**Dancing talk-back robot toy**

**Who it is for**
- Children of three and over. They want a robot that dances to its tunes, lights up and repeats what they say.
- We make it for a large toy brand that reopens the price every year.

**What it must do**
- Stand on two feet and rock from one to the other, leaning at least 10° each way, at 0.9 to 1.3 full sways a second on fresh cells.
- Swing both arms through at least 40°, one up as the other goes down.
- Show lights on the face and chest.
- Record and repeat speech from a talk button that a small child can work with at most 4 N, wherever the finger lands on it.
- Obey the existing 38 kHz infrared remote.

**Limits**
- Carton room for the toy: 155 mm wide, 110 mm deep, 220 mm high, wherever in the dance it has stopped.
- At most 450 g with cells.
- Three AA cells (each up to 14.5 × 50.5 mm), 4.5 V. The cells are reached only with a screwdriver, and a reversed cell does no harm.

**Rough handling**
- Indoor use on floors and tables.
- Safety test, ten seconds each: 70 N pull on an arm or any part that sticks out of the head, 67 N on a foot, 0.45 N·m twist on an arm. Nothing may come off or break.
- Children will hold it while it dances and push the arms round by hand. It must dance again afterwards.

**Volume and price**
- 100,000 a year.
- Factory cost at most US$5.50 without cells. The customer expects about 3 % off each year, so parts count and assembly time matter from the first batch.

**Design reasoning**

## What the dance and the child ask of it

The dance is light work. At the limit of 450 g the toy weighs 4.4 N. The child is the heavy load: 67 N on a boot whose ankle is 47 mm from the hip makes 3.1 N·m there. So the motor is sized for the dance, and the legs and crank for the child.

## One motor or several

| Choice | Option | Verdict |
|---|---|---|
| Rocking | Weight swung inside the torso | The toy then leans only if one boot lifts, so the centre of 450 g must pass over the other ankle, 30 mm away. With 35 mm of travel that takes 386 g. Loses. |
| | Crank that swings both legs | Adds no dead weight. Chosen. |
| Arms | Second motor and reducer | Another 17 g motor, gear train and driver channel. Loses on price. |
| | Rocker on the same crank pin | One moulding and two links, always in step. Chosen. |
| Cells | In the boots | Leads must cross moving ankles and hips. Loses. |
| | In the back | No wire enters a limb. Chosen. |

The US$5.50 settles the single motor. It also settles the repeated pieces: the same shoulder hub, arm link and ear serve both sides, one pivot pin serves hips and ankles, and one compound gear is used twice.

## From crank to sway

The crank shaft lies fore and aft, 15 mm above the hips, which are 12 mm apart. Its pin has a throw of 4.5 mm and runs in a slotted lever on top of each leg. Each hip is 16.2 mm from the shaft, so each leg swings asin(4.5/16.2) = 16°. With both soles flat, the torso leans 12° each way.

Both levers share one pin, so the stance also opens and closes, from 58 to 75 mm between the ankles. The lighter boot slides. That saves a second eccentric but needs a smooth floor. The ankles are free and tilt 8° in the dance; their stops are at 12°.

The pin's 3.5 mm tip works the rocker, 22 mm above its pivot. The rocker lifts two links by 3.3 mm, and each link turns a shoulder hub by an 8 mm lever. The arms go 15° up and 35° down.

## Torque at the crank

- **Needed:** the body rises and falls 3 mm about its mean, 4.4 N × 3 mm = 13 mN·m. The sliding boot adds 0.4 × 2.2 N × 8.4 mm = 7 mN·m. Together that is about 20 mN·m.
- **Given:** a size 130 motor gives 0.7 mN·m at 6,600 rpm on 4.5 V. Four spur stages (10:30, 10:30, 10:32, 10:35) make 100.8 to 1. At 90 % a stage that is 46 mN·m at 65 rpm.

## When a child holds on

**Legs.** A pulled boot could turn the crank with 3.1 N·m × 4.5/11.7 = 1.2 N·m. With the gears blocked that is 137 N on one tooth of module 0.5, some 300 MPa, and acetal yields near 65. So the last wheel is loose on the shaft, and a spring presses its face teeth into the crank's. With 9.7 N as the teeth ride over, a 3.4 mm mean radius, 45° flanks and the spring's drag at 2.4 mm, it slips at 54 mN·m with friction 0.2 and at 68 with 0.3. The low end is close to the motor's 46, so the grease matters.

With the pin out to one side, a pull on the boot acts through the shaft's axis and the clutch can't help. The lever then puts 3.1 N·m / 15.5 mm = 200 N on the pin, 6.3 mm from the web: 103 MPa in a 5 mm pin. Acetal would fail, so the crank is zinc. The levers are acetal, 11.4 × 3.8 mm, and see 3.1 N·m / 81 mm³ = 38 MPa at the hip. I estimate up to 49 MPa in the slot's walls, still to be tested.

**Arms.** A sprung 4 mm ball in each hub sits in a notch in the arm and lets go near 0.05 N·m. A forced arm then turns until it meets a loop on the shoulder or the top of a boot, and the link sees only 6 to 8 N. Ribs in the rear torso back the links and stop the hubs' levers, so the forks stay engaged.

## Button, lamps and sound

The talk button is the whole crest, 53 mm wide. Two channels on it slide on the edges of the head board's tongue. It presses the switch through a spring and lands on the board after 1.5 mm, which spares the switch.

Lamps stand in both eyes, under the crest and behind the chest badge. The badge is also the speaker's grille and seat. The microphone sits in a silicone sleeve behind the mouth, and the 38 kHz receiver looks out behind the visor.

## Pieces and processes

At 100,000 a year, moulds pay for nearly everything.

| Pieces | Material | Process | What it asks of the shape |
|---|---|---|---|
| Head, torso, arms, boots, soles, cuffs, ears, boom, door | ABS | Injection moulding | Walls near 2 mm, draft, halves that part on a seam |
| Visor, crest, chest lens | PC | Injection moulding | Clear or translucent; hollow behind |
| Gear case, cover, hip plate | ABS | Injection moulding | Bores drawn fore and aft; two slides for the shoulder eyes |
| Gears, rocker, links, hubs, legs | Acetal | Injection moulding | Runs on pins without bushes; gates of the wheels sunk in pockets |
| Crank | Zinc | Die casting | Pin, hub and clutch teeth in one piece |
| Crank shaft, pivot pins | Steel C10C | Cold heading | Collar or head upset, one end knurled |
| Cell contacts | Nickel-plated brass | Stamping | Folded tags instead of screws |
| Springs | Spring steel | Coiling | Held at one end at least |
| Microphone sleeve | Silicone | Rubber moulding | Pressed in |
| Main board, head board | FR4 | Etched and populated | Two screws each |

Bought: motor, speaker, microphone, lamps, receiver, switches, steel balls, gear pins, screws and the door's insert and washer.

## Cells and wires

Three AA cells lie across the back in a bay 57.2 mm long. Lips beside each contact pass a cell's plus button but hold a reversed cell's flat end off the pip. The board adds a guard against reversed cells and a 0.75 A resettable fuse. The door hooks in on two lugs and shuts with one captive screw.

The main board is screwed to the gear case with its sockets toward the open back. Eight thin wires go up through the hollow neck.

## Building and opening it

1. Close each arm round its hub, spring and ball.
2. Build motor, gears, crank, legs, arms, links and main board on the gear case.
3. Fit lens, lamp and speaker to the front torso, set this unit on its three bosses, plug in, and close the back with five screws.
4. Fit visor, microphone, head board with crest, and boom to the face. Close the head round the neck flange, push in the ears and fit four screws.
5. Thread the boots over the legs, pin the soles and screw them on.
6. Fit cells and door.

For service the rear of the head comes off first, because the two neck screws lie inside it; then, with the cells out, the back comes off. The bonded visor, boom, lens and cuffs don't come apart.

## Check against the brief

- **Lean, 10°:** met, 12° each way. It stays on its feet: even the middle of the head moves only 18 mm sideways, between ankles 31 mm out.
- **Sway, 0.9 to 1.3 a second:** to be tested. At full voltage it is 1.1 at the motor's rated 46 mN·m, but the motor runs free at 9,375 rpm on 4.5 V, which makes about 1.35 at the dance's 20 mN·m, too fast. So the driver pulses the motor at 84 %: 0.84 × 9,375 rpm, less the 1,200 that the load takes, leaves 6,675 rpm, or 1.1 a second.
- **Floors and tables:** not yet met on carpet, where a square edge on the sliding boot would catch. The lower edges of boots and soles are therefore bevelled about 1 mm at 45°, and must be tried there; at friction 0.8 the boot takes 0.8 × 2.2 N × 8.4 mm = 15 mN·m, 28 with the body's 13, which the motor has.
- **Arms, 40°:** met, 50°, opposed.
- **Lights, speech, remote:** the parts are provided, but the chips' program and sounds are still to be made; sound and range to be tested.
- **Button, 4 N anywhere:** to be tested. It clicks at 1.6 N in the middle and near 2.7 N at the edge with friction 0.2.
- **Carton, 155 × 110 × 220 mm:** met, about 143 × 98 × 200 mm at the worst crank angles.
- **Mass, 450 g:** estimated at 350 g; thick shells could bring it near 400. To be weighed.
- **Cells:** met; screwed door, lips and guard. Three of 14.5 × 50.5 mm take 43.5 of the bay's 44.4 mm and leave 5.4 mm of its length for the spring.
- **70 N on an arm:** not met upward, otherwise to be tested. Forward at the fist it gives 70 N × 27 mm / 96 mm³ = 20 MPa in the hub. Upward, 70 N × 41 mm = 2.9 N·m presses the arm on the shoulder loop about 10 mm from the hub's axis; that is 290 N, 11 mm out from the torso, or 3.2 N·m / 36 mm³ = 89 MPa, and ABS yields near 45. The loop must be thickened on top, to well over 3.2 N·m / 45 MPa = 71 mm³, and the 2 mm shoulder wall that it stands on ribbed inside. How much height the head leaves above the loop, and where the ribs clear the shoulder hubs, is still to be worked out.
- **70 N on the head's parts:** to be tested. An ear sees about 8 MPa beside the screw hole in its tongue; the boom depends on its bond and two pegs, the visor on its bond and two tabs, and the crest on the 1.5 mm flange under the shell.
- **67 N on a boot:** not met at the sole by my estimate, otherwise to be tested; the slot walls are the weak spot. A pull 20 mm below the ankle brings it to its stop, and the hip then sees 67 N × 64 mm = 4.3 N·m. That takes the walls from 49 to 68 MPa, so they must be thickened; this isn't drawn yet and holds up the leg moulds.
- **0.45 N·m twist:** to be tested; the shoulder loop takes it, or the boot's cuff if the arm lands there first.
- **Held while dancing:** to be tested; the clutch's slip depends on friction, and so does the ball's when an arm is pushed round.
- **US$5.50:** not costed. One motor, shared pieces and wire-free limbs serve it. Parts and assembly time must be priced before the moulds are ordered, and a source found for the 3 % off each year.

I haven't yet drawn the thicker shoulder loop, the ribs behind it or the thicker slot walls of the legs in the model that follows, and they hold up the release of the torso and leg moulds. The trial on carpet holds up the boot and sole moulds. The motor's pulsing is still to be programmed; the speed can be trimmed on the first samples.

design.py (build123d, millimetres) builds the pieces and their assembly, and ends with product, the parts list, where each made piece names the folder of its shop programs. Its other words: bodies: what moves as one, the first standing still; joins: how the copies of a body hold; joints: a tree, each at 0 in the pose drawn; stops: copies that meet at the end of a range; loops: pins that close a linkage; couples: gears, screws, belts and cables; followers: pushed along until they touch; springs: their two ends; cables: drawn only; order: each copy with the way it comes from, and how far; show: about six seconds of the product at work; yearly: how many are made in a year; spec: the ratings, loads, sizes and flows of such a product; drives: what moves each axis; tools: tool points with their payload. Part 1 of 4:

FILE: design.py
"""Dancing talk-back toy robot: one motor rocks the torso on two legs and swings the arms."""
import functools
import math

from build123d import *


# Torso pieces lie about the point midway between the hips, on the seam; head pieces about the middle of the head.
# Outlines are corners (x, z) or (x, z, radius); symmetric ones and pairs give the +x side, the robot's left.

WALL = 2
DRAFT, PIN_DRAFT = 0.8, 0.6
FIT = 0.15  # between mouldings that lie on one another
LIP = 1.2  # height of the step that locates two shells
SEAM_LEAD = 3  # a shell's widest line lies this far beyond its seam, which gives the rim its draft

# Tapping screws 2.6 in the shells, 2.2 in the gearbox and boards
SCREW, PILOT, BOSS, WELL, TUBE = 2.6, 2.1, 5.5, 5.3, 7.9
SMALL_SCREW, SMALL_PILOT, SMALL_BOSS = 2.2, 1.7, 4.6
SEAT = 2  # plastic under a screw's head

# Head: rows are (z, half width, half depth)
HEAD_Z = 95
HEAD_FULLNESS = 2.3
REAR_STRETCH = 1.18  # the back of the head is this much deeper than the face
HEAD_ROWS = ((-40.9, 4, 4), (-39.8, 19, 18.5), (-38.3, 28, 27), (-35.6, 34.5, 32), (-29, 40.2, 35.4), (-19, 44.1, 37.8), (-5, 45.6, 39),
             (8, 44.8, 38.2), (19, 41, 34.5), (29, 33, 27), (35, 24, 19.5), (38.5, 12.5, 10), (39.3, 4, 3.5))
EYE_X, EYE_Z, EYE_W, EYE_H, EYE_FLOOR = 23.8, 2, 8.4, 12, -26.4
NOSE_AT, NOSE_SIZE = (0, -36.4, -6.8), (9, 4.4, 4.6)
MOUTH = [(0, -19.6, 40), (11.7, -18.4, 1.1), (9.6, -24.6, 6), (4, -28.8, 8)]
TEETH = [(9.7, -17.6), (8.2, -22.4, 1), (0, -23.2, 40)]
MOUTH_FLOOR, TEETH_FRONT, MOUTH_DRAFT = -33, -35.4, 8
MIC_Z, MIC_Y, MOUTH_PORT = -25.1, -31.4, [(3.1, -23.8), (2.4, -26.2, 0.6)]
SLEEVE_D, SLEEVE_H = 8, 4.2
RECEIVER_Z, RECEIVER_Y, RECEIVER_PORT = 5.2, -34, (5.2, 2.8)
EAR_SCREW, JAW_SCREW, JAW_SCREW_Y = (36.5, -3), (23, -22), -14
HEAD_BOARD_Y, HEAD_BOARD_T, HEAD_BOARD_SCREW = -14, 1.6, (13, 3)
HEAD_BOARD_TOP, TONGUE_X, TONGUE_FOOT = 35, 9, 8  # the crest slides on the edges of the board's tongue
HEAD_BOARD = [(28, -14, 2), (28, TONGUE_FOOT, 2), (TONGUE_X, TONGUE_FOOT, 1), (TONGUE_X, HEAD_BOARD_TOP, 1)]

VISOR_T, VISOR_END = 1.9, -12.9
VISOR = [(0, 15.3, 200), (17, 15.1, 100), (33.8, 13.6, 1), (36, 19.5, 0.8), (39.2, 19.3, 1), (46, 11), (52, -4), (46, -14.5), (24, -14.8, 40),
         (11, -11.6, 11), (4.6, -2.6, 1.5)]
VISOR_BROW = [(0, 11.3, 200), (17, 11.1, 100), (33, 9.8), (32.6, 13.1), (17, 14.5, 100), (0, 14.7, 200)]
VISOR_RIM = [(0, 1.5, 30), (7, 0.8, 4), (13.6, -8.4, 9), (24, -10.9, 40), (36, -11, 8), (41.6, -9.4), (40.6, -14), (24, -14.2, 40), (11.3, -11, 10), (5, -2, 2), (0, -2)]
VISOR_TABS = [(0, 14, 8.4, 1.4), (0, -1.3, 8.4, 1.8)]  # x, z, width, height
VISOR_VENTS = [(38.8, 12.4, 3), (38.5, 9.5, 5), (39.5, 5.5, 6), (38.5, -0.5, 10), (42, -4.5, 3), (40.6, -7.6, 3)]  # x, z, length

CREST_PLAN = [(7.2, -33.9, 1), (9.6, -29.2), (18.6, -27, 2), (26.2, -13, 3), (26.6, -0.3)]  # (x, y)
CREST_BLOCK = [(6.9, -33.9, 10), (6.6, -33.5, 25.7), (15.4, -14, 10), (11, -22, 38.8), (15.2, -13, 40), (5, -11, 43),
               (15.4, -0.7, 10), (15.2, -1.2, 39.8), (5, -1.2, 42)]
CREST_HOLLOW = [(5.7, -32.4, 11), (5.5, -32, 25), (13.8, -13.6, 11), (9.9, -21, 37.3), (13.6, -12.6, 38.6), (4.7, -10.8, 41.3),
                (13.8, -2.2, 11), (13.6, -2.7, 38.4), (4.7, -2.7, 40.4)]
CREST_PAD = [(4.3, -33.2), (4.6, -30.2, 0.8), (7.5, -30.2), (6.4, -33.2)]  # (x, y), like the next three
CREST_ARCH = [(0, -23.1, 6), (4, -23.7, 2), (5.1, -27.4, 0.8), (8.4, -27.4), (8.6, -26.7), (5.7, -26.7), (4.6, -23, 2.4), (0, -22.4, 7)]
CREST_SPINE = [(0, -21.6), (1.1, -17), (1.1, -3)]
CREST_PANEL = [(10, -25.6), (15.8, -25.2), (17, -20.2, 1), (21.4, -18), (24.4, -12), (24.8, -2), (10, -2)]
CREST_WING, CREST_FLANGE, CREST_FOOT, CREST_LAMP_Z = 2.4, 1.5, 18.6, 32.2
CREST_UNDER = -WALL - FIT - 1.4  # how far its flange lies under the head's outside
BUTTON_Y, BUTTON_Z, BUTTON_TRAVEL = HEAD_BOARD_Y + 4, 22.6, 0.25
BUTTON_TOP = BUTTON_Z + 5.85  # PTS645VM58
# The crest presses the switch through a spring: 0.6 N at rest, the click at 1.6 N, 3 N when its guides land on the board
CREST_TRAVEL, CREST_SPRING_D, CREST_SPRING_WIRE, CREST_SPRING_FREE, CREST_SPRING_L = 1.5, 3.2, 0.4, 6.3, 6
GUIDE_WALL, GUIDE_GRIP = 1.6, 2.2  # the crest's two channels, and how far they reach over the board

EAR = [(38, 12.6, 10.4), (38, 7, 13.2), (38, 12.6, -19.6), (55, 12, 7.8), (52.6, 6.5, 12.5), (50.3, 12, -19.2)]  # corners (x, ±y, z)
EAR_CAP = [(52, 7, 2.5), (49.5, 7, -14.7), (55.4, 5, 1.5), (57.6, 3, -3.3), (54.9, 5, -14.4)]
EAR_FIN = [(40.5, 2.2, 11), (40.5, 2.2, 23.3), (42.8, 2.1, 23.1), (46.4, 1.6, 20), (47.7, 1.9, 11)]
EAR_HOLLOW = [(37, 10.8, 9.2), (37, 5.5, 11.2), (37, 10.8, -17.8), (53, 10.2, 6.6), (51.4, 5, 10.5), (48.8, 10.2, -17.4)]
EAR_CAP_HOLLOW = [(48, 4.6, 0.5), (48, 4.6, -12.8), (54.2, 2.6, -3.3), (53.2, 3.6, -12.5), (53.6, 3.6, 0)]
EAR_TONGUE = 8  # height of the tongue that a head screw passes through

BOOM_PLANE = Plane((33, -22, -28), x_dir=(0.62, 0.68, 0), z_dir=(0.68, -0.62, -0.39))  # stands square on the cheek
BOOM_TIP = [(21.9, -38.5, -28), (20.8, -36.2, -34.6), (39.8, -27, -27.3), (37.9, -24, -36.2), (17.9, -34.6, -24.5), (16.7, -32.7, -30.8), (35.8, -23.6, -22.8)]
BOOM_ARM = [(37.8, -22.5, -33), (44.2, -13, -32.2), (46.6, -10, -28.5), (48, -7, -17)]
BOOM_ARM_W = 3.6
BOOM_PEGS, BOOM_PEG_D = [(23.9, -28.6, -28.9), (31.8, -21.7, -28.6)], 2.6  # where they pass the middle of the cheek's wall

# Torso: rows are (z, half width, half depth); the back repeats the front
TORSO_FULLNESS = 2.7
TORSO_ROWS = ((-26.5, 4, 3.2), (-25.2, 12.5, 10), (-20.8, 21.5, 17.3), (-14, 29.2, 24), (-7, 34, 28.2), (-1, 35, 29.4), (5, 33.7, 29.4), (12, 32.7, 29.3),
              (20, 32.5, 29.5), (28, 33.2, 30), (36, 33.7, 30), (44, 33.7, 27.8), (50, 33.2, 22), (53.8, 31.2, 14), (56, 26, 7))
CHEST, CHEST_RISE = [(7, 15.6), (19, 21, 20), (26.5, 24, 10), (42, 24.8), (42, 62)], 0.8
NAPE = (((6, 53.2), (-45, 51.7)), 19, 0.3)  # hollows round the neck: their floor (y, z), its half width, and the slope of their sides
BIB = (((-4, 57.2), (-24, 45.2), (-45, 41)), 11.5, 0.36)
COLLAR = [(10.8, -32.6, 43.7), (12.3, -29, 42), (21.8, -26.2, 48.7), (27, -20.5, 45.8), (28, -13, 53.5), (28.5, 0, 54), (12, 0, 45)]
BUCKLE = [(6.8, -28.2, 15.8), (11.4, -27.8, 9.5), (5.8, -28.2, -3.4), (5.7, -31.6, 13.1), (8.1, -31.6, 8.4), (4.2, -31.6, -1.3)]
BUCKLE_CORE = [(4.6, -25, 12.4), (6.8, -25, 8.4), (3, -25, -0.2), (4.2, -29.6, 11.8), (6.2, -29.6, 8.4), (2.6, -29.6, 0.4)]
BUCKLE_MARKS = [(8.5, 4), (5.1, 3.4), (1.5, 2.8)]  # z, width
BELT = ((-7.4, -0.5), (-6.8, 0.7), (-5, 0.9), (-3, 1.1), (0, 0.5), (2.4, -0.5))  # z, rise
BELT_ROLL = ((-7, -0.9), (-5, 1.5), (-2, 2.4), (1, 2.1), (2.8, 1), (3.6, -0.9))
BELT_ROLL_EDGE = [(8, 4.4), (8, 2.6), (22, -2.6, 30), (42, -7.8), (42, 4.4)]
BELT_CORE, BELT_CORE_EDGE = ((-6, -2.8), (-4.4, -1), (-2, -0.1), (0.4, -0.3), (1.6, -1.2), (2.4, -2.8)), [(25, 3), (25, 0.2), (42, -5.4), (42, 3)]
CROTCH, CROTCH_RISE, CROTCH_DROP = [(6.9, -2), (6.6, -33)], 1.9, 1.2
CROTCH_GROOVES, GROOVE_W, GROOVE_DEPTH = (3.3, 5), 0.4, 0.6
HIP_PANELS = [[(5, -6), (9.6, -6), (6.2, -20), (5, -20)], [(10.3, -6), (12, -6), (8.2, -21.5), (6.5, -21.5)], [(23, -8.6), (23.9, -8.6), (21.4, -15.2), (20.5, -15.2)]]
HIP_LOUVRE, HIP_LOUVRES, HIP_LOUVRE_STEP = [(24.9, -8.5), (30, -8.1), (29.4, -9.3), (24.5, -9.7)], 3, (-0.9, -1.9)
CHEST_GROOVE = [(8.6, 17.3), (14.5, 19.7, 20), (20.5, 23), (20.3, 23.5), (14.3, 20.2, 20), (8.5, 17.8)]
FLANK_RIBS, FLANK_PITCH, FLANK_Z = 4, 5, 4
FLANK = [(21, 2), (22.6, 14, 20), (29.5, 23.6), (42, 23.6), (42, 2)]
FLANK_SEAM = [(19.2, 2), (21, 14.6, 22), (28.4, 24.4), (31, 24.4), (23.4, 13.6, 20), (21.6, 2)]
BELLY_PLATES = [[(9.4, 15), (19.2, 19.4), (22.2, 19), (20, 14.4), (11.6, 11.6)], [(12, 10.6), (19.6, 13.2), (18.8, 9.4), (11.2, 7.6)],
                [(10.8, 6.6), (14, 7.3), (13, 4.1), (10, 4)], [(14.7, 7.4), (16.6, 7.9), (16.3, 4.3), (13.7, 4.2)], [(17.3, 8), (18.6, 8.3), (18.2, 4.4), (17, 4.3)]]
SHIELD = [(0, 16.9, 2), (12.1, 21.9, 1.5), (12.6, 35.6, 1), (27, 44), (26.6, 45), (12, 41.6)]
FEATHER = [(28.6, 43.4, 0.4), (18.4, 37.3, 0.6), (19, 35.3, 0.6), (28.8, 40.8, 0.6)]
BOLT = [(29.7, 38.8, 0.4), (19.4, 32.6, 0.6), (20.7, 27.4), (14.8, 23.4, 0.4), (15.3, 22.1, 0.4), (24.3, 26.6, 0.6), (23.2, 30.9), (29.8, 34.5, 0.8)]
LENS_FLANGE, LENS_T = [(13, 17), (26, 24.5), (30.2, 33), (30.2, 42), (27.4, 45.6), (12, 42.2)], 1.2
LENS_BACK, LENS_HOLLOW = -11.5, [(0, 19), (10.4, 23.2), (10.9, 36.6), (11, 39.8)]
LENS_SLOTS = [((-8.4, 25.2), (-5.6, 29.4)), ((-6, 21.6), (-1.2, 28)), ((-0.8, 21), (4, 27.6)), ((4.6, 22.2), (9.4, 28.8))]
LENS_HOLES = [(8.6, 34.7), (7.2, 31.9), (-7.2, 33.5), (-9.4, 30.6)]
LENS_CREASE = [(0, 41), (9.6, 37.6, 1), (22.6, 42.9), (22.6, 46)]  # above it the badge lies lower
CHEST_LAMP_Z, CHEST_LAMP_Y = 35, -26.6
SHOULDER_PAD = [(34.7, 0, 30), (34.7, 0, 48.5), (34.4, 10, 30.5), (34.4, 10, 47.5), (34.3, 13, 35), (34.3, 13, 44), (31, 16, 33), (31, 16, 46), (32.5, 0, 28), (32.5, 0, 50)]
TAB_AT, TAB_TILT, TAB_REACH, TAB_LOOP, TAB_ROOT, TAB_D = (33, 0, 52.6), 12, 19.4, 4.6, 7.6, 4.4
TAB_WEB = [(-3, 0.5, 2.45), (7.5, 0.5, 2.4), (8, -6.1, 2.25), (-3, -8.8, 2.25)]  # (x, y, half thickness)
NECK_R, NECK_TOP, SPIGOT_R, NECK_FLANGE_R, NECK_FLANGE_Z = 13, 54.7, 10.5, 14, 56.9
NECK_KEY, NECK_SCREW = [(9.5, 54), (12.6, 54), (12.6, 57.5), (9.5, 57.5)], (11.3, 62)
WAIST_SCREW, CROTCH_SCREW = (24.8, 13.6), (0, -18.5)

# Battery bay for three AA cells (IEC LR6, 14.5 x 50.5)
CELL_D, CELL_L, CELL_PITCH = 14.3, 50.3, 14.8
BAY_Z, BAY_X, BAY_FLOOR, BAY_WALL = 21, 28.6, 24.5, 1.5
BAY_H = 3 * CELL_PITCH
BAY_TOP, BAY_BOTTOM = BAY_Z + BAY_H / 2, BAY_Z - BAY_H / 2
CELL_Y = BAY_FLOOR + CELL_PITCH / 2
BAY_MOUTH, FINGER_NOTCH = CELL_Y + 3, 11  # the cells stand 4 above the rim, and a finger lifts them at the plus end
POLE_X, POLE_L, POLE_W, POLE_DEPTH = 15, 5, 1, 0.3  # the plus and minus signs in the floor
# The door is a tray that stands in a rebate; it swings in on two lugs, and a captive screw shuts it
DOOR_Y, DOOR_T, DOOR_SKIRT, DOOR_SLOPE, DOOR_SWING = BAY_FLOOR + CELL_PITCH, 2.4, 1.8, 15, 30
REBATE, FENCE_T, FENCE_H = DOOR_SKIRT + 0.2, 1.2, 1.2
DOOR_HINGE_Z, DOOR_SCREW_Z, DOOR_BOSS = BAY_BOTTOM - DOOR_SKIRT, BAY_TOP + 5.2, 8
DOOR_LUG_X, DOOR_LUG_W, DOOR_LUG_L, DOOR_LUG_T = 15, 10, 2.6, 2
RETAINER_D, RETAINER_T, INSERT_D, INSERT_L = 4.5, 0.5, 3, 4  # the washer that keeps the door's M2 screw captive, and its heat-set insert
INSERT_Y = BAY_MOUTH - RETAINER_T
# Contacts slide into slots, and their tags are folded under the floor; sizes along them count from the cells' axis
CONTACT_T, CONTACT_W, CONTACT_TOP, CONTACT_FOOT, CONTACT_SLOT = 0.3, 8.6, 2.8, CELL_PITCH / 2, 0.5
CONTACT_TAG_W, CONTACT_TAG_L, CONTACT_BEND, CONTACT_EYE_D, PIP_D, PIP_H = 3.2, 3.6, 0.6, 1, 2.6, 0.7
CONTACT_FOLD = CONTACT_FOOT + BAY_WALL - CONTACT_BEND  # where a tag's bend begins
CONTACT_TIP = CONTACT_FOLD + math.pi / 2 * (CONTACT_BEND + CONTACT_T / 2) + CONTACT_TAG_L
CONTACT_EYE = CONTACT_TIP - 1.6
GUARD, GUARD_GAP = CONTACT_T + PIP_H + 0.6, 6.2  # the slots' lips pass a cell's plus button, and hold a reversed cell off the pip
CELL_SPRING_D, CELL_SPRING_WIRE, CELL_SPRING_FREE = 5, 0.45, 9.5
CELL_SPRING_L = 2 * (BAY_X - CONTACT_T) - PIP_H - CELL_L

# The main board is screwed to the gear case, with its sockets toward the open back
MAIN_BOARD_Y, MAIN_BOARD_T, MAIN_BOARD_REST = 17.4, 1.2, (7.5, -12.2)
MAIN_BOARD = [(12, -13.8, 1.5), (20, -7, 1.5), (20, 25, 1.5)]
SWITCH_Z, SWITCH_TRAVEL, SWITCH_LEVER = -11, 2, 7
SWITCH_FACE = MAIN_BOARD_Y + MAIN_BOARD_T + 4.7
LEAD_CLIPS = [(0, 9), (-11.5, 0.8)]  # (x, z): pairs of pegs behind the bay that hold the battery's leads
SPEAKER_Z, SPEAKER_Y = 17.5, -24.7

# Loudspeaker and microphone as sold
SPEAKER_D = 28  # outside diameter
SPEAKER_H = 5  # depth over all
SPEAKER_RIM = 2  # width of the gasket on the rim
SPEAKER_RIM_H = 0.6  # gasket thickness
SPEAKER_TRAY = 2.6  # basket depth, rim to floor
SPEAKER_FLOOR = 22  # diameter of the basket's floor
SPEAKER_CUP = 13.5  # magnet cup diameter
SPEAKER_VENT = 2.2  # vents in the floor
MIC_D = 6  # diameter of the can
MIC_H = 2.7  # height of the can, without terminals and cloth (0.2)
MIC_FELT = 4.4  # diameter of the dust cloth
MIC_PORT = 0.8  # sound hole under the cloth
MIC_PITCH = 2.2  # between the terminals
MIC_PAD = 1.3  # solder pad
MIC_PAD_T = 0.2  # how far the solder stands out behind
MIC_PIN_D = 0.4  # pin diameter (a capsule without pins: within the solder)
MIC_PIN_L = 0.2  # how far the pins stand out behind (without pins: the solder's height)

# Gear train, module 0.5, 100.8 to 1
MODULE, SHIFT, MESH_PLAY, PINION_ADDENDUM, WHEEL_ADDENDUM = 0.5, 0.3, 0.1, 0.95, 1.1
PINION_TEETH, FIRST_TEETH, THIRD_TEETH, OUTPUT_TEETH = 10, 30, 32, 35
FACE, PINION_FACE, LAYER, FIRST_LAYER = 2.5, 3.1, 2.9, -17.2
GEAR_PIN, GEAR_BORE = 2, 2.1
GATE_POCKET_D, GATE_POCKET_DEPTH, COMPOUND_GATE, OUTPUT_GATE = 3.2, 0.6, 3.6, 5.1  # each wheel's gate is sunk, clear of the teeth that pass over it
GATE_TRACK_DEPTH = 0.3  # the cover is relieved where the first wheel's gate runs
CRANK_Z, MOTOR_Z, MOTOR_Y = 15, 34.5, -8.3
THIRD_BEARING, SECOND_BEARING = -20, 90  # direction of each gear's pin from the one that it drives
MOTOR_D, MOTOR_FLATS, MOTOR_L, MOTOR_SHAFT_L = 20.1, 15.1, 25, 9
CASE_Y, CASE_T, COVER_Y = -2, 1.5, -17.5
CASE_PLATE = [(3.8, -22.3, 3.5), (5, -11, 3), (19, -3, 3), (21, 9, 2), (28.4, 10, 3), (28.4, 17.2, 3), (21, 18.2, 2), (21, 30, 2), (17.8, 35, 2), (17.8, 43.8, 2)]
CASE_HORN, CASE_STAY = (13, 46, 8, 7.4), (12.6, 49, 1.6, 8)  # x, z, width, height: a rib of each shell bears on a horn above each shoulder
CHAMBER = [(-9.9, 7.4, 9.7), (20, -1.5, 9), (19.6, 38.5, 8.5), (4.5, 42.4, 6), (-4.6, 38.8, 4), (-9.9, 21, 9.7)]
COVER_SCREWS = [(-10.8, 27.2), (-10.1, 7.5), (18.7, 2)]
COVER_LIP, SOCKET_D, SOCKET_L = 2.5, 8.2, 2  # the lip that locates the cover, and the sockets that locate the case on the front shell's bosses
SHAFT_D, SHAFT_FRONT, SHAFT_COLLAR, SHAFT_END, OUTPUT_Y, OUTPUT_FACE = 4, -18.8, -13.2, -0.3, -8, 2.3
CLUTCH_D, CLUTCH_TEETH, CLUTCH_TOOTH = 9, 8, 0.6
CLUTCH_SPRING_D, CLUTCH_SPRING_WIRE, CLUTCH_SPRING_FREE, CLUTCH_SEAT = 5.3, 0.55, 10.7, OUTPUT_Y + 0.5
CLUTCH_SPRING_L = CLUTCH_SEAT - SHAFT_COLLAR

# Legs, about the hip
PLAY = 0.2  # in running fits
LEG_Y, LEG_W, LEG_T = 4.8, 10, 8
LEG_FRONT, LEG_BACK = LEG_Y - LEG_T / 2, LEG_Y + LEG_T / 2
KNEE, KNEE_R, ANKLE = (24.5, -18.5), 14, (26.4, -38.6)
LEVER_W, LEVER_WALL, LEVER_END, HIP_HUB = 11.4, 4.4, 2.9, 6.6
ANKLE_Z, ANKLE_RANGE, HEEL, HEEL_HOLE, CHEEK_T = 20, 12, 5.2, 5.6, 4
LEG_SLOT_Y, HIP_STOP = LEG_BACK + 0.5, 18.4  # the slot's ends stop a forced leg two degrees past its swing

# Linkage
THROW, CRANK_PIN, CRANK_TIP, CRANK_FACE = 4.5, 5, 3.5, LEG_FRONT - PLAY  # the pin works the legs, its tip the rocker
HIP_X, PIN_D, PIN_L, PIN_HEAD = 6, 3, 16, 4.8
PIN_GRIP = PIN_D - 0.04
HIP_PLATE_Y, HIP_PLATE_T, PLATE_T = LEG_BACK + 0.3, 3, 2
LINK_BACK = HIP_PLATE_Y + HIP_PLATE_T
LINK_Y = LINK_BACK - PLATE_T
ROCKER_Z, ROCKER_PIN_Z, ROCKER_PIN, ROCKER_Y = -7, -5, 3, LINK_BACK + 0.3
LINK_X, LINK_POSTS, LINK_TRAVEL = 16.2, (18, 28), 3.6
MAIN_BOARD_SCREW = (LINK_X, LINK_POSTS[0])
SHOULDER_Z, HUB_LEVER, HUB_PIN, HUB_D, FORK_RISE = 39, 8, 2.6, 10, 1.3
HUB_END, HUB_JOURNAL, HUB_COLLAR, JAW_Y = 12.2, 6, 13.2, 5  # the hub's inner end runs in a closed eye of the gear case
HUB_LEVER_X, HUB_LEVER_W, HUB_LEVER_END, HUB_LEVER_T = LINK_X + 3, 2.2, HUB_LEVER + 2, 5.6
# Ribs of the rear torso keep the hub's pin in the fork when an arm is forced down: one backs the link, one stops the lever three degrees past its swing
FORK_RIB, LINK_GUIDE_Y, LINK_GUIDE_Z, HUB_STOP, HUB_STOP_Y = 1.4, LINK_BACK + 0.3, 37, 38, 3
CRANK_POSE = 70
# A sprung ball in the hub sits in a notch of the arm's bearing rib; it carries the arm, and lets go at 0.05 N m
DETENT_X, RACE_T, BALL_D, BALL_Z, DETENT_FLOOR = 45, 2.4, 4, 3.9, -3
DETENT_SPRING_D, DETENT_SPRING_WIRE, DETENT_SPRING_FREE, DETENT_SPRING_L = 4, 0.55, 6.6, 5.5

# Arms, in the plane of their seam: points are (x, y)
ARM_ROOT, SHOULDER, ELBOW, WRIST = 35, (41, -1), (50.3, -14), (58.2, -34)
SHOULDER_R, ELBOW_R, ARM_RIBS, ARM_RIB_PITCH = 11.2, 10.4, 4, 2.5
FOREARM = [(6.4, 8.1), (9.4, 8.9), (12.4, 7.9), (16.5, 8.5), (23, 6)]  # along it, radius: a ring, then the cuff
FIST_AT, FIST_TURN, FIST_W, FIST_L, FIST_H = (59.6, -41), 10, 20, 15, 7.4
PAULDRON = [(38, 9), (52, 9), (62, -8), (60, -19), (50, -18, 3), (45.5, -8, 6), (38, -3, 3)]
STAR_AT, STAR_R = (41.6, -3), 3.6
PAULDRON_DASHES = [((46, -7.6), (48.8, -8.5)), ((48.6, -12), (51.4, -13.2))]
ARM_PEGS, PEG_D, RIB = [(51.6, -17.4), (62.4, -40.5)], 2.4, 1.2
ARM_SCREWS = [(46, -10), (55.6, -27.4)]  # from underneath

# Boots, about the middle of the shaft on the floor: rows are (z, half width, reach of the toe); outlines are (x, y)
BOOT_OUT, TOE_OUT, BOOT_FULLNESS, BOOT_FLARE = 4.2, 5, 2.5, 0.2  # flare: the share of its swell by which the boot leans outward
BOOT_ROWS = ((-3, 26.3, 42.9), (2, 26.1, 42.4), (7, 25.1, 40.8), (11.5, 23.1, 37.6), (15, 20.7, 32.6), (18, 18, 26), (21, 15.6, 19.4), (25, 14.2, 15.2),
             (31, 13.7, 13.8), (40, 13.2, 13))
CUFF_Z, CUFF_SLOPE, CUFF_H, CUFF_X, CUFF_Y, CUFF_R, CUFF_T = 28, 24, 5, 14.3, 14.8, 11.5, 1.7
CUFF_DISH, CUFF_DISH_R, STITCH_TURN = 2.2, 22, -50
CUFF_PEGS, LEDGE_X, LEDGE_T = [(8, 5.2), (8, -5.2)], 4.6, 3  # two pegs set the cuff on a ledge in the boot's top
TOE_TAB = [(10.3, -1), (10, 5, 2.2)]  # (x, z)
TOE_CAP = [(0, -38.4, 50), (15, -35, 14), (23.5, -28), (30, -34), (30, -50)]
STRAP, STRAP_RISE = [(6.4, -8), (6.3, -37.4, 6.1)], 0.9
STRAP_WING = [(-1.8, -26), (-1.3, -16.3), (2.3, -15.3), (4.7, -14.3), (4.6, -15.8), (2.1, -18), (5.4, -16.8), (5.1, -19), (2.2, -21), (1.8, -26)]
STUD_Y, STUD_D = -28.6, 7.2
FOLDS = [[(5, -20.3), (15, -19.6, 8), (22, -23), (15, -22.6, 8), (5, -23)], [(5, -25.6), (15, -25.6, 10), (23, -27.6), (15, -29, 10), (5, -28.8)]]
WRINKLES = [[(-15.6, -26.4), (-18.2, -29.4), (-21.6, -24.4), (-18.4, -27.6)], [(-20.4, -14), (-22.8, -16), (-22.2, -21.6), (-21.6, -16.6)]]  # on the inner side
FLANK_PANEL, FLANK_PANEL_OUT = [(18.6, -13, 1.2), (22.4, -11, 1.2), (21.8, 3, 1.2), (17.6, 5, 1.2)], 1.5
SOLE_SCREWS, SOLE_BOSS_Z = [(13, -24), (-10, -24), (10, 14.5)], 5


# ---------------------------------------------------------------- outlines and features

def whole(half):
    """A symmetric outline, or set of corners, from its +x side."""
    return [*half, *((-p[0], *p[1:]) for p in reversed(half) if p[0])]


def pair(outline):
    """An outline and its mirror image."""
    return [outline, [(-p[0], *p[1:]) for p in outline]]


def rectangle(u, v, width, height, radius=0):
    return [(u + i * width / 2, v + j * height / 2, radius) for i, j in ((1, -1), (1, 1), (-1, 1), (-1, -1))]


def polar(radius, angle, about=(0, 0)):
    return about[0] + radius * math.cos(math.radians(angle)), about[1] + radius * math.sin(math.radians(angle))


def bearing(a, b):
    return math.degrees(math.atan2(b[1] - a[1], b[0] - a[0]))


def swung(point, angle):
    """An (x, z) point turned about Y."""
    return polar(math.hypot(*point), bearing((0, 0), point) - angle)


def oblong(a, b, width):
    """A round-ended bar or slot whose ends are centred on a and b."""
    way = bearing(a, b)
    return [(*polar(width / math.sqrt(2), way + turn, end), width / 2 - 0.02) for end, turn in ((b, -45), (b, 45), (a, 135), (a, 225))]


def profile(outline, inset=0):
    """The face inside an outline, with every side moved inward by inset."""
    corners = [Vector(p[0], p[1]) for p in outline]
    sense = math.copysign(1, sum(a.cross(b).Z for a, b in zip(corners, corners[1:] + corners[:1])))
    turns = []
    for k, corner in enumerate(corners):
        come, go = (corner - corners[k - 1]).normalized(), (corners[(k + 1) % len(corners)] - corner).normalized()
        corner += Vector(0, 0, sense).cross(come + go) * (inset / (1 + come.dot(go)))
        radius = outline[k][2] if len(outline[k]) > 2 else 0
        radius = radius and max(radius - inset * sense * math.copysign(1, come.cross(go).Z), 0.1)
        reach = radius * math.tan(math.radians(come.get_angle(go)) / 2)
        turns.append((corner - come * reach, come, corner + go * reach, radius))
    edges = []
    for k, (start, come, end, radius) in enumerate(turns):
        edges.append(Edge.make_line(turns[k - 1][2], start))
        if radius:
            edges.append(Edge.make_tangent_arc(start, come, end))
    return Face(Wire(edges))


def across(y):
    """The sketch plane at y: its x is X, its y is Z, and it faces the front."""
    return Plane.XZ.offset(-y)


def tapered(outline, planes, length, draft, inset, mode):
    lean = abs(length) * math.tan(math.radians(draft))
    return loft([plane * profile(outline, inset + k * lean) for k, plane in enumerate(planes)], ruled=True, mode=mode)


def pad(outline, y0, y1, draft=DRAFT, inset=0, mode=Mode.ADD):
    """An (x, z) outline drawn along Y; it narrows toward y1."""
    return tapered(outline, (across(y0), across(y1)), y1 - y0, draft, inset, mode)


def rise(outline, z0, z1, draft=DRAFT, inset=0, mode=Mode.ADD):
    """An (x, y) outline drawn along Z; it narrows toward z1."""
    return tapered(outline, (Plane.XY.offset(z0), Plane.XY.offset(z1)), z1 - z0, draft, inset, mode)


def rod(start, end, d, draft=0.0, mode=Mode.ADD):
    """A round post or hole, d across at start; it narrows toward end."""
    way = Vector(end) - Vector(start)
    plane, lean = Plane(start, z_dir=way), way.length * math.tan(math.radians(draft))
    add(Solid.make_cone(d / 2, d / 2 - lean, way.length, plane) if draft else Solid.make_cylinder(d / 2, way.length, plane), mode=mode)


def post(at, y0, y1, d, draft=0.0, mode=Mode.ADD):
    """A post along Y at (x, z)."""
    rod((at[0], y0, at[1]), (at[0], y1, at[1]), d, draft, mode)


def bore(at, y0, y1, d, draft=0.0):
    post(at, y0, y1, d, draft, Mode.SUBTRACT)


def pilot(at, mouth, floor, d, draft=0.0):
    """A hole along Y with a lead-in."""
    bore(at, mouth, floor, d, draft)
    bore(at, mouth, mouth + math.copysign(0.4, floor - mouth), d + 0.6, 45)


def peg(start, end, d, draft=0.0):
    """A round peg with a lead-in at its end."""
    neck = Vector(end) - (Vector(end) - Vector(start)).normalized() * 0.4
    rod(start, neck, d, draft)
    rod(neck, end, d - 2 * (neck - Vector(start)).length * math.tan(math.radians(draft)), 40)


def screw_hole(at, mouth, floor, d):
    """A cored hole for a tapping screw, d across where the screw grips."""
    pilot(at, mouth, floor, d + 0.06, PIN_DRAFT)


def press_hole(at, mouth, floor, d, grip):
    """A cored hole for a pin d across: it leads the pin in, and its short end, without draft, is grip across."""
    step = mouth + math.copysign(max(abs(floor - mouth) - 2.9, 0.5), floor - mouth)
    pilot(at, mouth, step, d + 2 * abs(step - mouth) * math.tan(math.radians(PIN_DRAFT)), PIN_DRAFT)
    bore(at, step, floor, grip)


def turned(points, plane=Plane.XY, mode=Mode.ADD):
    """An outline of (distance along the plane's x axis, radius), revolved about that axis."""
    revolve(plane * profile(points), Axis(plane.origin, plane.x_dir), mode=mode)


def dome(at, way, d, height, depth=1.0):
    """A round boss: a cap d across and height high on a stem that reaches depth back from at."""
    radius = (d * d / 4 + height * height) / (2 * height)
    plane = Plane(at, x_dir=way, z_dir=(1, 0, 0))
    edges = [Edge.make_tangent_arc((height, 0), (0, 1), polar(radius, math.degrees(math.asin(d / 2 / radius)), (height - radius, 0))),
             Edge.make_line((0, d / 2), (-depth, d / 2 + depth)), Edge.make_line((-depth, d / 2 + depth), (-depth, 0)), Edge.make_line((-depth, 0), (height, 0))]
    revolve(plane * Face(Wire(edges)), Axis(at, way))


def facets(corners, mode=Mode.ADD):
    ConvexPolyhedron(corners, mode=mode)


def trim(y0, y1):
    """Keeps what lies between two values of y."""
    add(Solid.make_box(200, y1 - y0, 300, Plane((-100, y0, -150))), mode=Mode.INTERSECT)


@functools.cache
def stations(rows, count):
    """(z, half width, depth) and their slopes at even steps on a fair curve through the rows."""
    curve = Edge.make_spline(list(rows))
    return [(curve.position_at(k / (count - 1)), curve.tangent_at(k / (count - 1))) for k in range(count)]


def grown(station, grow):
    """A station moved square to the surface."""
    (z, width, depth), (up, wider, deeper) = station
    slope = (wider + deeper) / 2
    drop = grow * slope / math.hypot(up, slope)
    return z - drop, width + (grow * math.hypot(up, wider) - drop * wider) / up, depth + (grow * math.hypot(up, deeper) - drop * deeper) / up


def hoop(z, width, front, back, fullness, skew=0.0, count=28):
    """A level section: fullness 2 is an ellipse, 3 is nearly a rounded box."""
    points = []
    for k in range(count):
        s, c = math.sin(2 * math.pi * k / count), math.cos(2 * math.pi * k / count)
        r = (abs(s) ** fullness + abs(c) ** fullness) ** (-1 / fullness)
        points.append(((width + skew * r * s) * r * s, (back - front) / 2 + (back + front) / 2 * r * c, z))
    return Wire([Edge.make_spline(points, periodic=True, parameters=list(range(count + 1)))])


def shell_body(levels, fullness):
    return Solid.make_loft([hoop(z, width, depth, depth + 2 * SEAM_LEAD, fullness) for z, width, depth in levels])


@functools.cache
def head_body(grow=0.0):
    return shell_body([grown(s, grow) for s in stations(HEAD_ROWS, 24)], HEAD_FULLNESS)


@functools.cache
def torso_body(grow=0.0):
    return shell_body([grown(s, grow) for s in stations(TORSO_ROWS, 26)], TORSO_FULLNESS)


@functools.cache
def torso_band(rises):
    """A band round the torso that stands out by (z, rise)."""
    fine = [point for point, _ in stations(TORSO_ROWS, 400)]
    under = [min(fine, key=lambda p: abs(p.X - z)) for z, _ in rises]
    return shell_body([(p.X, p.Y + out, p.Z + out) for p, (_, out) in zip(under, rises)], TORSO_FULLNESS)


@functools.cache
def boot_body(grow=0.0):
    levels = [(*grown(s, grow), BOOT_FLARE * (s[0].Y - BOOT_ROWS[-1][1])) for s in stations(BOOT_ROWS, 18)]
    return Solid.make_loft([hoop(z, width, toe, width, BOOT_FULLNESS, skew) for z, width, toe, skew in levels])


def relief(body, outlines, draw=pad, start=1, end=-45, draft=0.6, inset=0):
    """What lies of a body behind some outlines."""
    with BuildPart() as panels:
        for outline in outlines:
            draw(outline, start, end, draft, inset)
        add(body, mode=Mode.INTERSECT)
    return panels.part


def recess(body, outlines, draw=pad, start=-10, end=-50, draft=0):
    """What lies outside a body behind some outlines: the cutter for a sunk panel."""
    with BuildPart() as cutter:
        for outline in outlines:
            draw(outline, start, end, draft)
        add(body, mode=Mode.SUBTRACT)
    return cutter.part


def seam_step(body, height):
    """A body's outline on the seam, drawn toward the back."""
    face = body.intersect(Face.make_rect(300, 300, Plane.XZ)).faces()[0]
    return Solid.extrude(face, (0, height, 0))


def behind(shape):
    """The rear counterpart of a front shape."""
    return shape.mirror(Plane.XZ)


def stretched(shape, x, y, z):
    return shape.transform_geometry(Matrix([[x, 0, 0, 0], [0, y, 0, 0], [0, 0, z, 0]]))


# ---------------------------------------------------------------- head

@functools.cache
def head_notches():
    """What both head shells leave open on the seam: the neck with its keys, and the ears' tongues."""
    with BuildPart() as notches:
        rod((0, 0, -45), (0, 0, -35), 2 * (SPIGOT_R + FIT))
        for side in (1, -1):
            pad(rectangle(side * 11, -39, 2 * (NECK_KEY[1][0] + FIT - 11), 8), -WALL - FIT, WALL + FIT, 0)
            pad(rectangle(side * 45.5, EAR_SCREW[1], 7, EAR_TONGUE + 2 * FIT), -1.2, 1.5, 0)
    return notches.part


def crest_outline():
    """The room that the crest takes, open toward the seam."""
    with BuildPart() as room:
        rise(whole([*CREST_PLAN[:-1], (CREST_PLAN[-1][0] + 0.1, 3)]), CREST_FOOT - CREST_TRAVEL - FIT, 50, 0, -0.25)
    return room.part


def crest_window():
    with BuildPart() as window:
        add(crest_outline())
        add(head_body(-WALL - 0.6), mode=Mode.SUBTRACT)
    return window.part


def eye_outline(side):
    return rectangle(side * EYE_X, EYE_Z, EYE_W, EYE_H, 2)


def boom_windows():
    """The openings for the boom's pegs, which stand aslant in them."""
    slant = BOOM_PLANE.z_dir
    length = WALL * math.hypot(slant.X, slant.Z) + BOOM_PEG_D * abs(slant.Y) + 2 * PLAY
    with BuildPart() as windows:
        for x, y, z in BOOM_PEGS:
            corners = [swung(corner[:2], -bearing((0, 0), (slant.X, slant.Z))) for corner in rectangle(0, 0, length, BOOM_PEG_D + FIT)]
            pad([(x + u, z + v, 0.8) for u, v in corners], y + 5, y - 5, PIN_DRAFT, -0.08)
    return windows.part


def make_face_shell():
    with BuildPart() as fittings:
        for x, z in whole([EAR_SCREW]):
            post((x, z), -1, -32, BOSS, -0.5)
            pad(rectangle(x * 1.15, z, 8, 1.2), -2, -30, -0.5)
            screw_hole((x, z), -1, -18.4, PILOT)
        for at in whole([JAW_SCREW]):
            post(at, JAW_SCREW_Y, -38, BOSS, -0.5)
            screw_hole(at, JAW_SCREW_Y, -28, PILOT)
        for at in whole([HEAD_BOARD_SCREW]):
            post(at, HEAD_BOARD_Y - HEAD_BOARD_T, -40, SMALL_BOSS, -0.5)
            pad(rectangle(*at, RIB, 12), HEAD_BOARD_Y - HEAD_BOARD_T - 0.5, -40, -0.5)  # bears a hard press on the crest
            screw_hole(at, HEAD_BOARD_Y - HEAD_BOARD_T, -31, SMALL_PILOT)
        for side in (1, -1):
            pad(eye_outline(side), EYE_FLOOR, -40, -DRAFT, -1.2)
        pad(whole(MOUTH), MOUTH_FLOOR + 1.4, -42, -MOUTH_DRAFT, -0.8)
        post((0, MIC_Z), MIC_Y + SLEEVE_H, -38, SLEEVE_D + 2.4, -DRAFT)
        pilot((0, MIC_Z), MIC_Y + SLEEVE_H, MIC_Y, SLEEVE_D + 0.04, PIN_DRAFT)
    with BuildPart() as room:
        add(head_body(-WALL))
        add(fittings.part, mode=Mode.SUBTRACT)
    with BuildPart() as mouth:
        pad(whole(MOUTH), MOUTH_FLOOR, -42, -MOUTH_DRAFT, 0.4)
        pad(whole(TEETH), MOUTH_FLOOR, TEETH_FRONT, MOUTH_DRAFT, -0.3, Mode.SUBTRACT)
    with BuildPart() as openings:
        for side in (1, -1):
            pad(eye_outline(side), EYE_FLOOR - 1.5, -42, -DRAFT, 0.1)
            post((side * EYE_X, EYE_Z), EYE_FLOOR + 1, -30, 5.1)  # takes a 5 mm lamp
            post((side * EYE_X, EYE_Z), EYE_FLOOR + 0.1, EYE_FLOOR - 0.4, 5.9, 45)
        for x, z, width, height in VISOR_TABS:
            pad(rectangle(x, z, width + 0.2, height + 0.2), -20, -42, 0)
        pad(rectangle(0, RECEIVER_Z, *RECEIVER_PORT), -30, -42, 0)
        pad(whole(MOUTH_PORT), MIC_Y + 1, -42)
    with BuildPart() as face:
        add(head_body())
        trim(-60, 0)
        add(seam_step(head_body(-1.05), LIP))
        add(Pos(NOSE_AT) * stretched(Solid.make_sphere(1).rotate(Axis.Z, 90), *NOSE_SIZE))
        for cutter in (room.part, mouth.part, openings.part, boom_windows(), head_notches(), crest_window()):
            add(cutter, mode=Mode.SUBTRACT)
    return face.part


def head_wells():
    """Each head screw's (x, z), and the y at which the rear shell's tube ends."""
    return [*((at, 1) for at in whole([EAR_SCREW])), *((at, JAW_SCREW_Y) for at in whole([JAW_SCREW]))]


def rear_head_body(grow=0.0):
    return stretched(behind(head_body(grow)), 1, REAR_STRETCH, 1)


def make_rear_head():
    with BuildPart() as tubes:
        for at, y in head_wells():
            post(at, y, 42, TUBE, -0.5)
        for x, z in whole([EAR_SCREW]):
            pad(rectangle(x * 1.15, z, 8, 1.2), 2, 30, -0.5)
    with BuildPart() as room:
        add(rear_head_body(-WALL))
        add(tubes.part, mode=Mode.SUBTRACT)
    with BuildPart() as wells:
        for at, y in head_wells():
            post(at, y + SEAT, 45, WELL, -0.5)
            post(at, y - 1, y + SEAT + 1, SCREW + 0.3)
    with BuildPart() as shell:
        add(rear_head_body())
        trim(0, 60)
        add(seam_step(head_body(-0.95), LIP + 0.2), mode=Mode.SUBTRACT)
        add(room.part, mode=Mode.SUBTRACT)
        for at, y in head_wells():
            post(at, y, LIP + 0.2, TUBE, -0.5)
        for cutter in (wells.part, head_notches()):
            add(cutter, mode=Mode.SUBTRACT)
    return shell.part


def make_visor():
    outside = FIT + VISOR_T
    with BuildPart() as tabs:
        for x, z, width, height in VISOR_TABS:
            pad(rectangle(x, z, width, height), -15, -44, 0)
        add(head_body(1), mode=Mode.INTERSECT)
        add(Pos(0, 1, 0) * head_body(-WALL), mode=Mode.SUBTRACT)
    with BuildPart() as visor:
        add(relief(head_body(outside), [whole(VISOR)], start=VISOR_END, inset=-0.2))
        add(relief(Pos(0, -0.5, 0) * head_body(outside), [whole(VISOR_BROW)], start=-20, draft=0))
        add(relief(Pos(0, -0.4, 0) * head_body(outside), [whole(VISOR_RIM)], start=VISOR_END - 2, draft=0))
        add(head_body(FIT), mode=Mode.SUBTRACT)
        vents = [rectangle(side * x, z, length, 1) for x, z, length in VISOR_VENTS for side in (1, -1)]
        add(recess(Pos(0, 0.6, 0) * head_body(outside), vents, start=VISOR_END - 1), mode=Mode.SUBTRACT)
        add(tabs.part)
    return visor.part


def crest_guides(block):
    """Two channels that run on the edges of the head board's tongue, and land on its top to spare the switch."""
    y, gap, stop = HEAD_BOARD_Y - HEAD_BOARD_T / 2, HEAD_BOARD_T + FIT, HEAD_BOARD_TOP + CREST_TRAVEL
    inner, floor, foot = TONGUE_X - GUIDE_GRIP, TONGUE_X + FIT, TONGUE_FOOT + CREST_TRAVEL + 1.2
    with BuildPart() as guides:
        for outline in pair(rectangle((inner + floor + GUIDE_WALL) / 2, y, floor + GUIDE_WALL - inner, gap + 2 * GUIDE_WALL)):
            rise(outline, 42, foot, 0.5)
        rise(rectangle(0, y, 2 * floor, gap), stop, foot - 1, -0.5, mode=Mode.SUBTRACT)
        add(Pos(0, 0, -0.5) * block, mode=Mode.INTERSECT)
    return guides.part


def make_crest():
    plan, wings, under = whole(CREST_PLAN), whole(CREST_PLAN[1:]), -WALL - FIT
    with BuildPart() as hollow:
        add(relief(head_body(CREST_WING - 1.6), [wings], rise, 10, 50, 0.5, 1.4))
        facets(whole(CREST_HOLLOW))
    with BuildPart() as block:
        facets(whole(CREST_BLOCK))
    with BuildPart() as crest:
        add(relief(head_body(CREST_WING), [wings], rise, 10, 50, 0.5, -0.15))
        add(relief(head_body(CREST_WING + 0.35), pair(CREST_PANEL), rise, 10, 50, 0))
        add([block.part, relief(Pos(0, 0, 0.6) * block.part, [*pair(CREST_PAD), whole(CREST_ARCH), whole(CREST_SPINE)], rise, 20, 50, 0)])
        dome((0, -26, 34.6), (0, -0.75, 0.66), 7.4, 1, 0.6)  # over the lamp
        add(relief(head_body(under), [plan], rise, 8, 50, 0, -CREST_FLANGE))  # flange
        add(head_body(CREST_UNDER), mode=Mode.SUBTRACT)
        add(hollow.part, mode=Mode.SUBTRACT)
        split(bisect_by=Plane.XY.offset(CREST_FOOT))
        seat = BUTTON_TOP + CREST_SPRING_L  # stem and spigot for the spring
        rod((0, BUTTON_Y, seat), (0, BUTTON_Y, 41.8), CREST_SPRING_D + 0.2, -0.5)
        peg((0, BUTTON_Y, seat), (0, BUTTON_Y, seat - 4), CREST_SPRING_D - 2 * CREST_SPRING_WIRE + 0.04, 1)  # grips its end coil
        add(crest_guides(block.part))
    return crest.part


def fore_and_aft(corners):
    return [(x, side * y, z) for x, y, z in corners for side in (1, -1)]


def make_ear():
    x, z = EAR_SCREW
    with BuildPart() as ear:
        for corners in (EAR, EAR_CAP, EAR_FIN):
            facets(fore_and_aft(corners))
        for corners in (EAR_HOLLOW, EAR_CAP_HOLLOW):
            facets(fore_and_aft(corners), Mode.SUBTRACT)
        add(behind(rear_head_body(FIT)), mode=Mode.SUBTRACT)  # clears the head on either side
        facets(fore_and_aft([(u, t, z + v * (EAR_TONGUE / 2 - s)) for u, t, s in ((x - 4, 0.95, 0.3), (54.4, 1.18, 0)) for v in (1, -1)]))
        bore(EAR_SCREW, -2, 2, SCREW + 0.3)
    return ear.part


def standing(corners, spread=0.06, depth=14):
    """Corners in the boom's frame, with a copy of them sunk into the cheek."""
    middle = sum(corners, Vector()) / len(corners)
    return [*corners, *(p + Vector((p - middle).X, (p - middle).Y) * spread - Vector(0, 0, depth) for p in corners)]


def under_ear():
    """What cuts the boom off under the ear."""
    return BOOM_PLANE.to_local_coords(Solid.make_box(60, 60, 30, Plane((20, -50, EAR[2][2] - FIT))))


def make_boom():
    tip, arm = ([BOOM_PLANE.to_local_coords(Vector(p)) for p in points] for points in (BOOM_TIP, BOOM_ARM))
    middle = sum(tip[:4], Vector()) / 4
    with BuildPart() as boom:
        facets(standing(tip))
        for a, b in zip(arm, arm[1:]):
            along = (b - a).normalized()
            side = along.cross(Vector(0, 0, 1)).normalized() * (BOOM_ARM_W / 2)
            facets(standing([end + way * side - Vector(0, 0, 0.4) for end in (a - along, b + along) for way in (1, -1)], 0.15))
        facets(standing([middle + (p - middle) * 0.62 - Vector(0, 0, WALL) for p in tip[:4]], 0.15), Mode.SUBTRACT)
        add(BOOM_PLANE.to_local_coords(head_body(0.1)), mode=Mode.SUBTRACT)
        add(under_ear(), mode=Mode.SUBTRACT)
        for x, y, z in (BOOM_PLANE.to_local_coords(Vector(at)) for at in BOOM_PEGS):
            peg((x, y, z + 5.2), (x, y, z - WALL), BOOM_PEG_D + 0.08, 0.5)
    return boom.part

# ---------------------------------------------------------------- torso

def dish(floor, half, slope, sink=0.0):
    """The cutter for a hollow round the neck."""
    corners = [(x, y, z - sink + lift) for y, z in floor for x, lift in ((half, 0), (half + 30, 30 * slope), (half + 30, 30))]
    with BuildPart() as cutter:
        facets(whole(corners))
    return cutter.part


def on_shoulders(shape):
    """A shape in the frame of the left shoulder tab, and its counterpart on the right."""
    left = Pos(TAB_AT) * Rot(0, -TAB_TILT, 0) * shape
    return [left, left.mirror(Plane.YZ)]


def tab_path():
    """The middle line of a shoulder tab's loop."""
    centre = (TAB_REACH - TAB_D / 2 - TAB_LOOP, 0)
    flare = math.degrees(math.atan2(TAB_ROOT - TAB_LOOP, centre[0]))
    start = polar(TAB_LOOP, 90 - flare, centre)
    root = polar(centre[0] + 6.5, 180 - flare, start)
    end, other_root = (start[0], -start[1]), (root[0], -root[1])
    return Wire([Edge.make_line(root, start), Edge.make_three_point_arc(start, polar(TAB_LOOP, 0, centre), end), Edge.make_line(end, other_root)])


def tab_loop():
    """A shoulder tab, with the front half of its web."""
    path = tab_path()
    with BuildPart() as loop:
        with BuildSketch(Plane(path @ 0, x_dir=(0, 0, 1), z_dir=path % 0)):
            Circle(TAB_D / 2)
        sweep(path=path)
        facets([(x, y, way * z) for x, y, z in TAB_WEB for way in (1, -1)])
    return loop.part


@functools.cache
def trunk():
    """What front and back have in common: chest, ribbed flanks, belt and crotch."""
    ribs = tuple((FLANK_Z - 1.25 + k * FLANK_PITCH / 4, 0.65 - 0.4 * math.sin(math.pi * k / 2)) for k in range(4 * FLANK_RIBS + 3))
    with BuildPart() as half:
        add(torso_body())
        trim(-60, 0.5)
        add(relief(torso_body(CHEST_RISE), [whole(CHEST)]))
        add(relief(torso_band(ribs), pair(FLANK)))
        add(relief(torso_band(BELT), [rectangle(0, 0, 90, 30)]))
        add(relief(torso_band(BELT_ROLL), pair(BELT_ROLL_EDGE)))
        add(relief(torso_body(1.25), pair(FLANK_SEAM)))
        add(relief(Pos(0, 0, -CROTCH_DROP) * torso_body(CROTCH_RISE), [whole(CROTCH)]))
        for corners in pair(SHOULDER_PAD):
            facets(fore_and_aft(corners))
    return half.part


def torso_half(hollows, trimmings=()):
    """The solid front half of the torso with its shoulder tabs and neck; the back is its mirror image."""
    with BuildPart() as half:
        add([trunk(), *trimmings])
        for hollow in hollows:
            add(dish(*hollow), mode=Mode.SUBTRACT)
        add(on_shoulders(tab_loop()))
        turned([(44, 0), (44, NECK_R), (NECK_TOP - 0.1, NECK_R), (NECK_TOP, SPIGOT_R), (NECK_FLANGE_Z, SPIGOT_R), (NECK_FLANGE_Z + 0.2, NECK_FLANGE_R),
                (NECK_FLANGE_Z + 1.6, NECK_FLANGE_R), (NECK_FLANGE_Z + 2.1, 0)], Plane.ZY)
        for key in pair(NECK_KEY):
            pad(key, 0.5, -WALL, 0)
        trim(-60, 0)
    return half.part


def torso_room(hollows):
    with BuildPart() as room:
        add(torso_body(-WALL))
        add(relief(torso_band(BELT_CORE), pair(BELT_CORE_EDGE), start=2))
        for hollow in hollows:
            add(dish(*hollow, WALL), mode=Mode.SUBTRACT)
        turned([(40, 0), (40, NECK_R - WALL), (NECK_TOP - WALL - 0.1, NECK_R - WALL), (NECK_TOP - WALL, SPIGOT_R - WALL), (NECK_FLANGE_Z + 3, SPIGOT_R - WALL),
                (NECK_FLANGE_Z + 3, 0)], Plane.ZY)
    return room.part


def neck_lugs(y0, y1, hole):
    """The lugs by which two screws close the neck."""
    for x, z in whole([NECK_SCREW]):
        pad([(x - 2.6, z - 4), (x + 2.6, z - 4), (x + 2.6, z + 2.7, 2.5), (x - 2.6, z + 2.7, 2.5)], y0, y1)
        bore((x, z), y0, y1, hole)


def shoulder_seats(mode=Mode.SUBTRACT):
    rod((-40, 0, SHOULDER_Z), (-29, 0, SHOULDER_Z), HUB_D + PLAY, mode=mode)
    rod((40, 0, SHOULDER_Z), (29, 0, SHOULDER_Z), HUB_D + PLAY, mode=mode)


def leg_slots(y):
    """The openings in which the legs swing, from the seam back to y."""
    ends = {way: bearing((0, 0), KNEE) + way * HIP_STOP for way in (1, -1)}
    fan = [polar(reach, ends[way], polar(LEG_W / 2, ends[way] + way * 90, (HIP_X, 0))) for way, reach in ((1, 14), (1, 45), (-1, 45), (-1, 14))]
    with BuildPart() as slots:
        for outline in pair(fan):
            pad(outline, 0, y, 1)
    return slots.part


def chest_windows():
    return [whole(SHIELD), *pair(FEATHER), *pair(BOLT)]


def chest_openings():
    with BuildPart() as openings:
        for outline in chest_windows():
            pad(outline, LENS_BACK, -36, PIN_DRAFT, -0.2)
    return openings.part


def make_front_torso():
    with BuildPart() as trimmings:
        facets(whole(COLLAR))
        facets(whole(BUCKLE))
        for z, width in BUCKLE_MARKS:
            pad(whole([(0, z, 2), (width / 2, z - 0.5), (width / 2, z + 0.5), (0, z + 1, 3)]), -31, -32, 0)
    louvres = [[(x + k * HIP_LOUVRE_STEP[0], z + k * HIP_LOUVRE_STEP[1]) for x, z in HIP_LOUVRE] for k in range(HIP_LOUVRES)]
    panels = relief(torso_body(0.55), [o for plate in (*BELLY_PLATES, *HIP_PANELS, *louvres) for o in pair(plate)], start=-6, draft=0)
    grooves = recess(Pos(0, 0, -CROTCH_DROP) * torso_body(CROTCH_RISE - GROOVE_DEPTH),
                     [o for x in CROTCH_GROOVES for o in pair(rectangle(x, -18, GROOVE_W, 28))], start=1, draft=-PIN_DRAFT)
    with BuildPart() as bosses:
        for at, floor in ((WAIST_SCREW, -19), ((-WAIST_SCREW[0], WAIST_SCREW[1]), -19), (CROTCH_SCREW, -17)):
            post(at, CASE_Y - CASE_T, -30, BOSS, -0.5)
            screw_hole(at, CASE_Y - CASE_T, floor, PILOT)
        for outline in pair(rectangle(*CASE_STAY)):
            pad(outline, CASE_Y - CASE_T - 0.1, -26, -0.5)
    with BuildPart() as room:
        add(torso_room((NAPE, BIB)))
        facets(whole(BUCKLE_CORE))
        add(bosses.part, mode=Mode.SUBTRACT)
    with BuildPart() as lip:
        add(seam_step(torso_body(-1.05), LIP))
        pad(rectangle(0, 56, 90, 16), -1, 3, 0, mode=Mode.SUBTRACT)
        add(leg_slots(3), mode=Mode.SUBTRACT)
    with BuildPart() as torso:
        add(torso_half((NAPE, BIB), (panels, trimmings.part)))
        add(lip.part)
        for cutter in (room.part, grooves, recess(torso_body(CHEST_RISE - 0.4), pair(CHEST_GROOVE)), chest_openings()):
            add(cutter, mode=Mode.SUBTRACT)
        neck_lugs(0, -6.5, PILOT)
        shoulder_seats()
    return torso.part


def bay_outline(grow=0.0):
    return rectangle(0, BAY_Z, 2 * (BAY_X + grow), BAY_H + 2 * grow, 0.6 + grow)


def cell_heights():
    return [BAY_Z + k * CELL_PITCH for k in (1, 0, -1)]


def torso_wells():
    return [*whole([WAIST_SCREW]), CROTCH_SCREW]


def switch_outline():
    """The flat that gives a finger room round the power switch's lever."""
    return rectangle(0, SWITCH_Z - 2, 15, 13.2, 1.5)


def lug_slots():
    """The pockets for the door's lugs, cored from inside."""
    with BuildPart() as slots:
        for outline in pair(rectangle(DOOR_LUG_X, BAY_BOTTOM - REBATE - 1.6, DOOR_LUG_W + 0.6, 3.4)):
            pad(outline, BAY_MOUTH + DOOR_LUG_T + FIT, 14, -0.6)
    return slots.part


def tab_outline(grow=0.0):
    """The door's tab round its screw."""
    return whole([(11 + grow, BAY_TOP), (DOOR_BOSS / 2 + grow, DOOR_SCREW_Z + DOOR_BOSS / 2 + grow, 3)])


def plus_ends():
    """(side, z) of each cell's plus end."""
    return list(zip((1, -1, 1), cell_heights()))


def contact_holders():
    """A slot with two lips at each end of each cell."""
    half, top = CONTACT_W / 2 + RIB, CELL_Y - PLAY
    rib = ((-1, BAY_FLOOR - 1, 0.1), (GUARD + 0.1, BAY_FLOOR - 1, 0.1), (GUARD, top - 0.5, 0), (GUARD - 0.5, top, 0), (-1, top, 0))  # (from the wall, y, draft)
    with BuildPart() as holders:
        for side, z in ((side, z) for side in (1, -1) for z in cell_heights()):
            facets([(side * (BAY_X - out), y, z + way * (half + wider)) for out, y, wider in rib for way in (1, -1)])
            for depth, width in ((3, GUARD_GAP), (CONTACT_SLOT, CONTACT_W + 0.2)):
                pad(rectangle(side * BAY_X, z, 2 * depth, width), BAY_FLOOR - 2, BAY_MOUTH, -0.6, 0.04, Mode.SUBTRACT)
    return holders.part
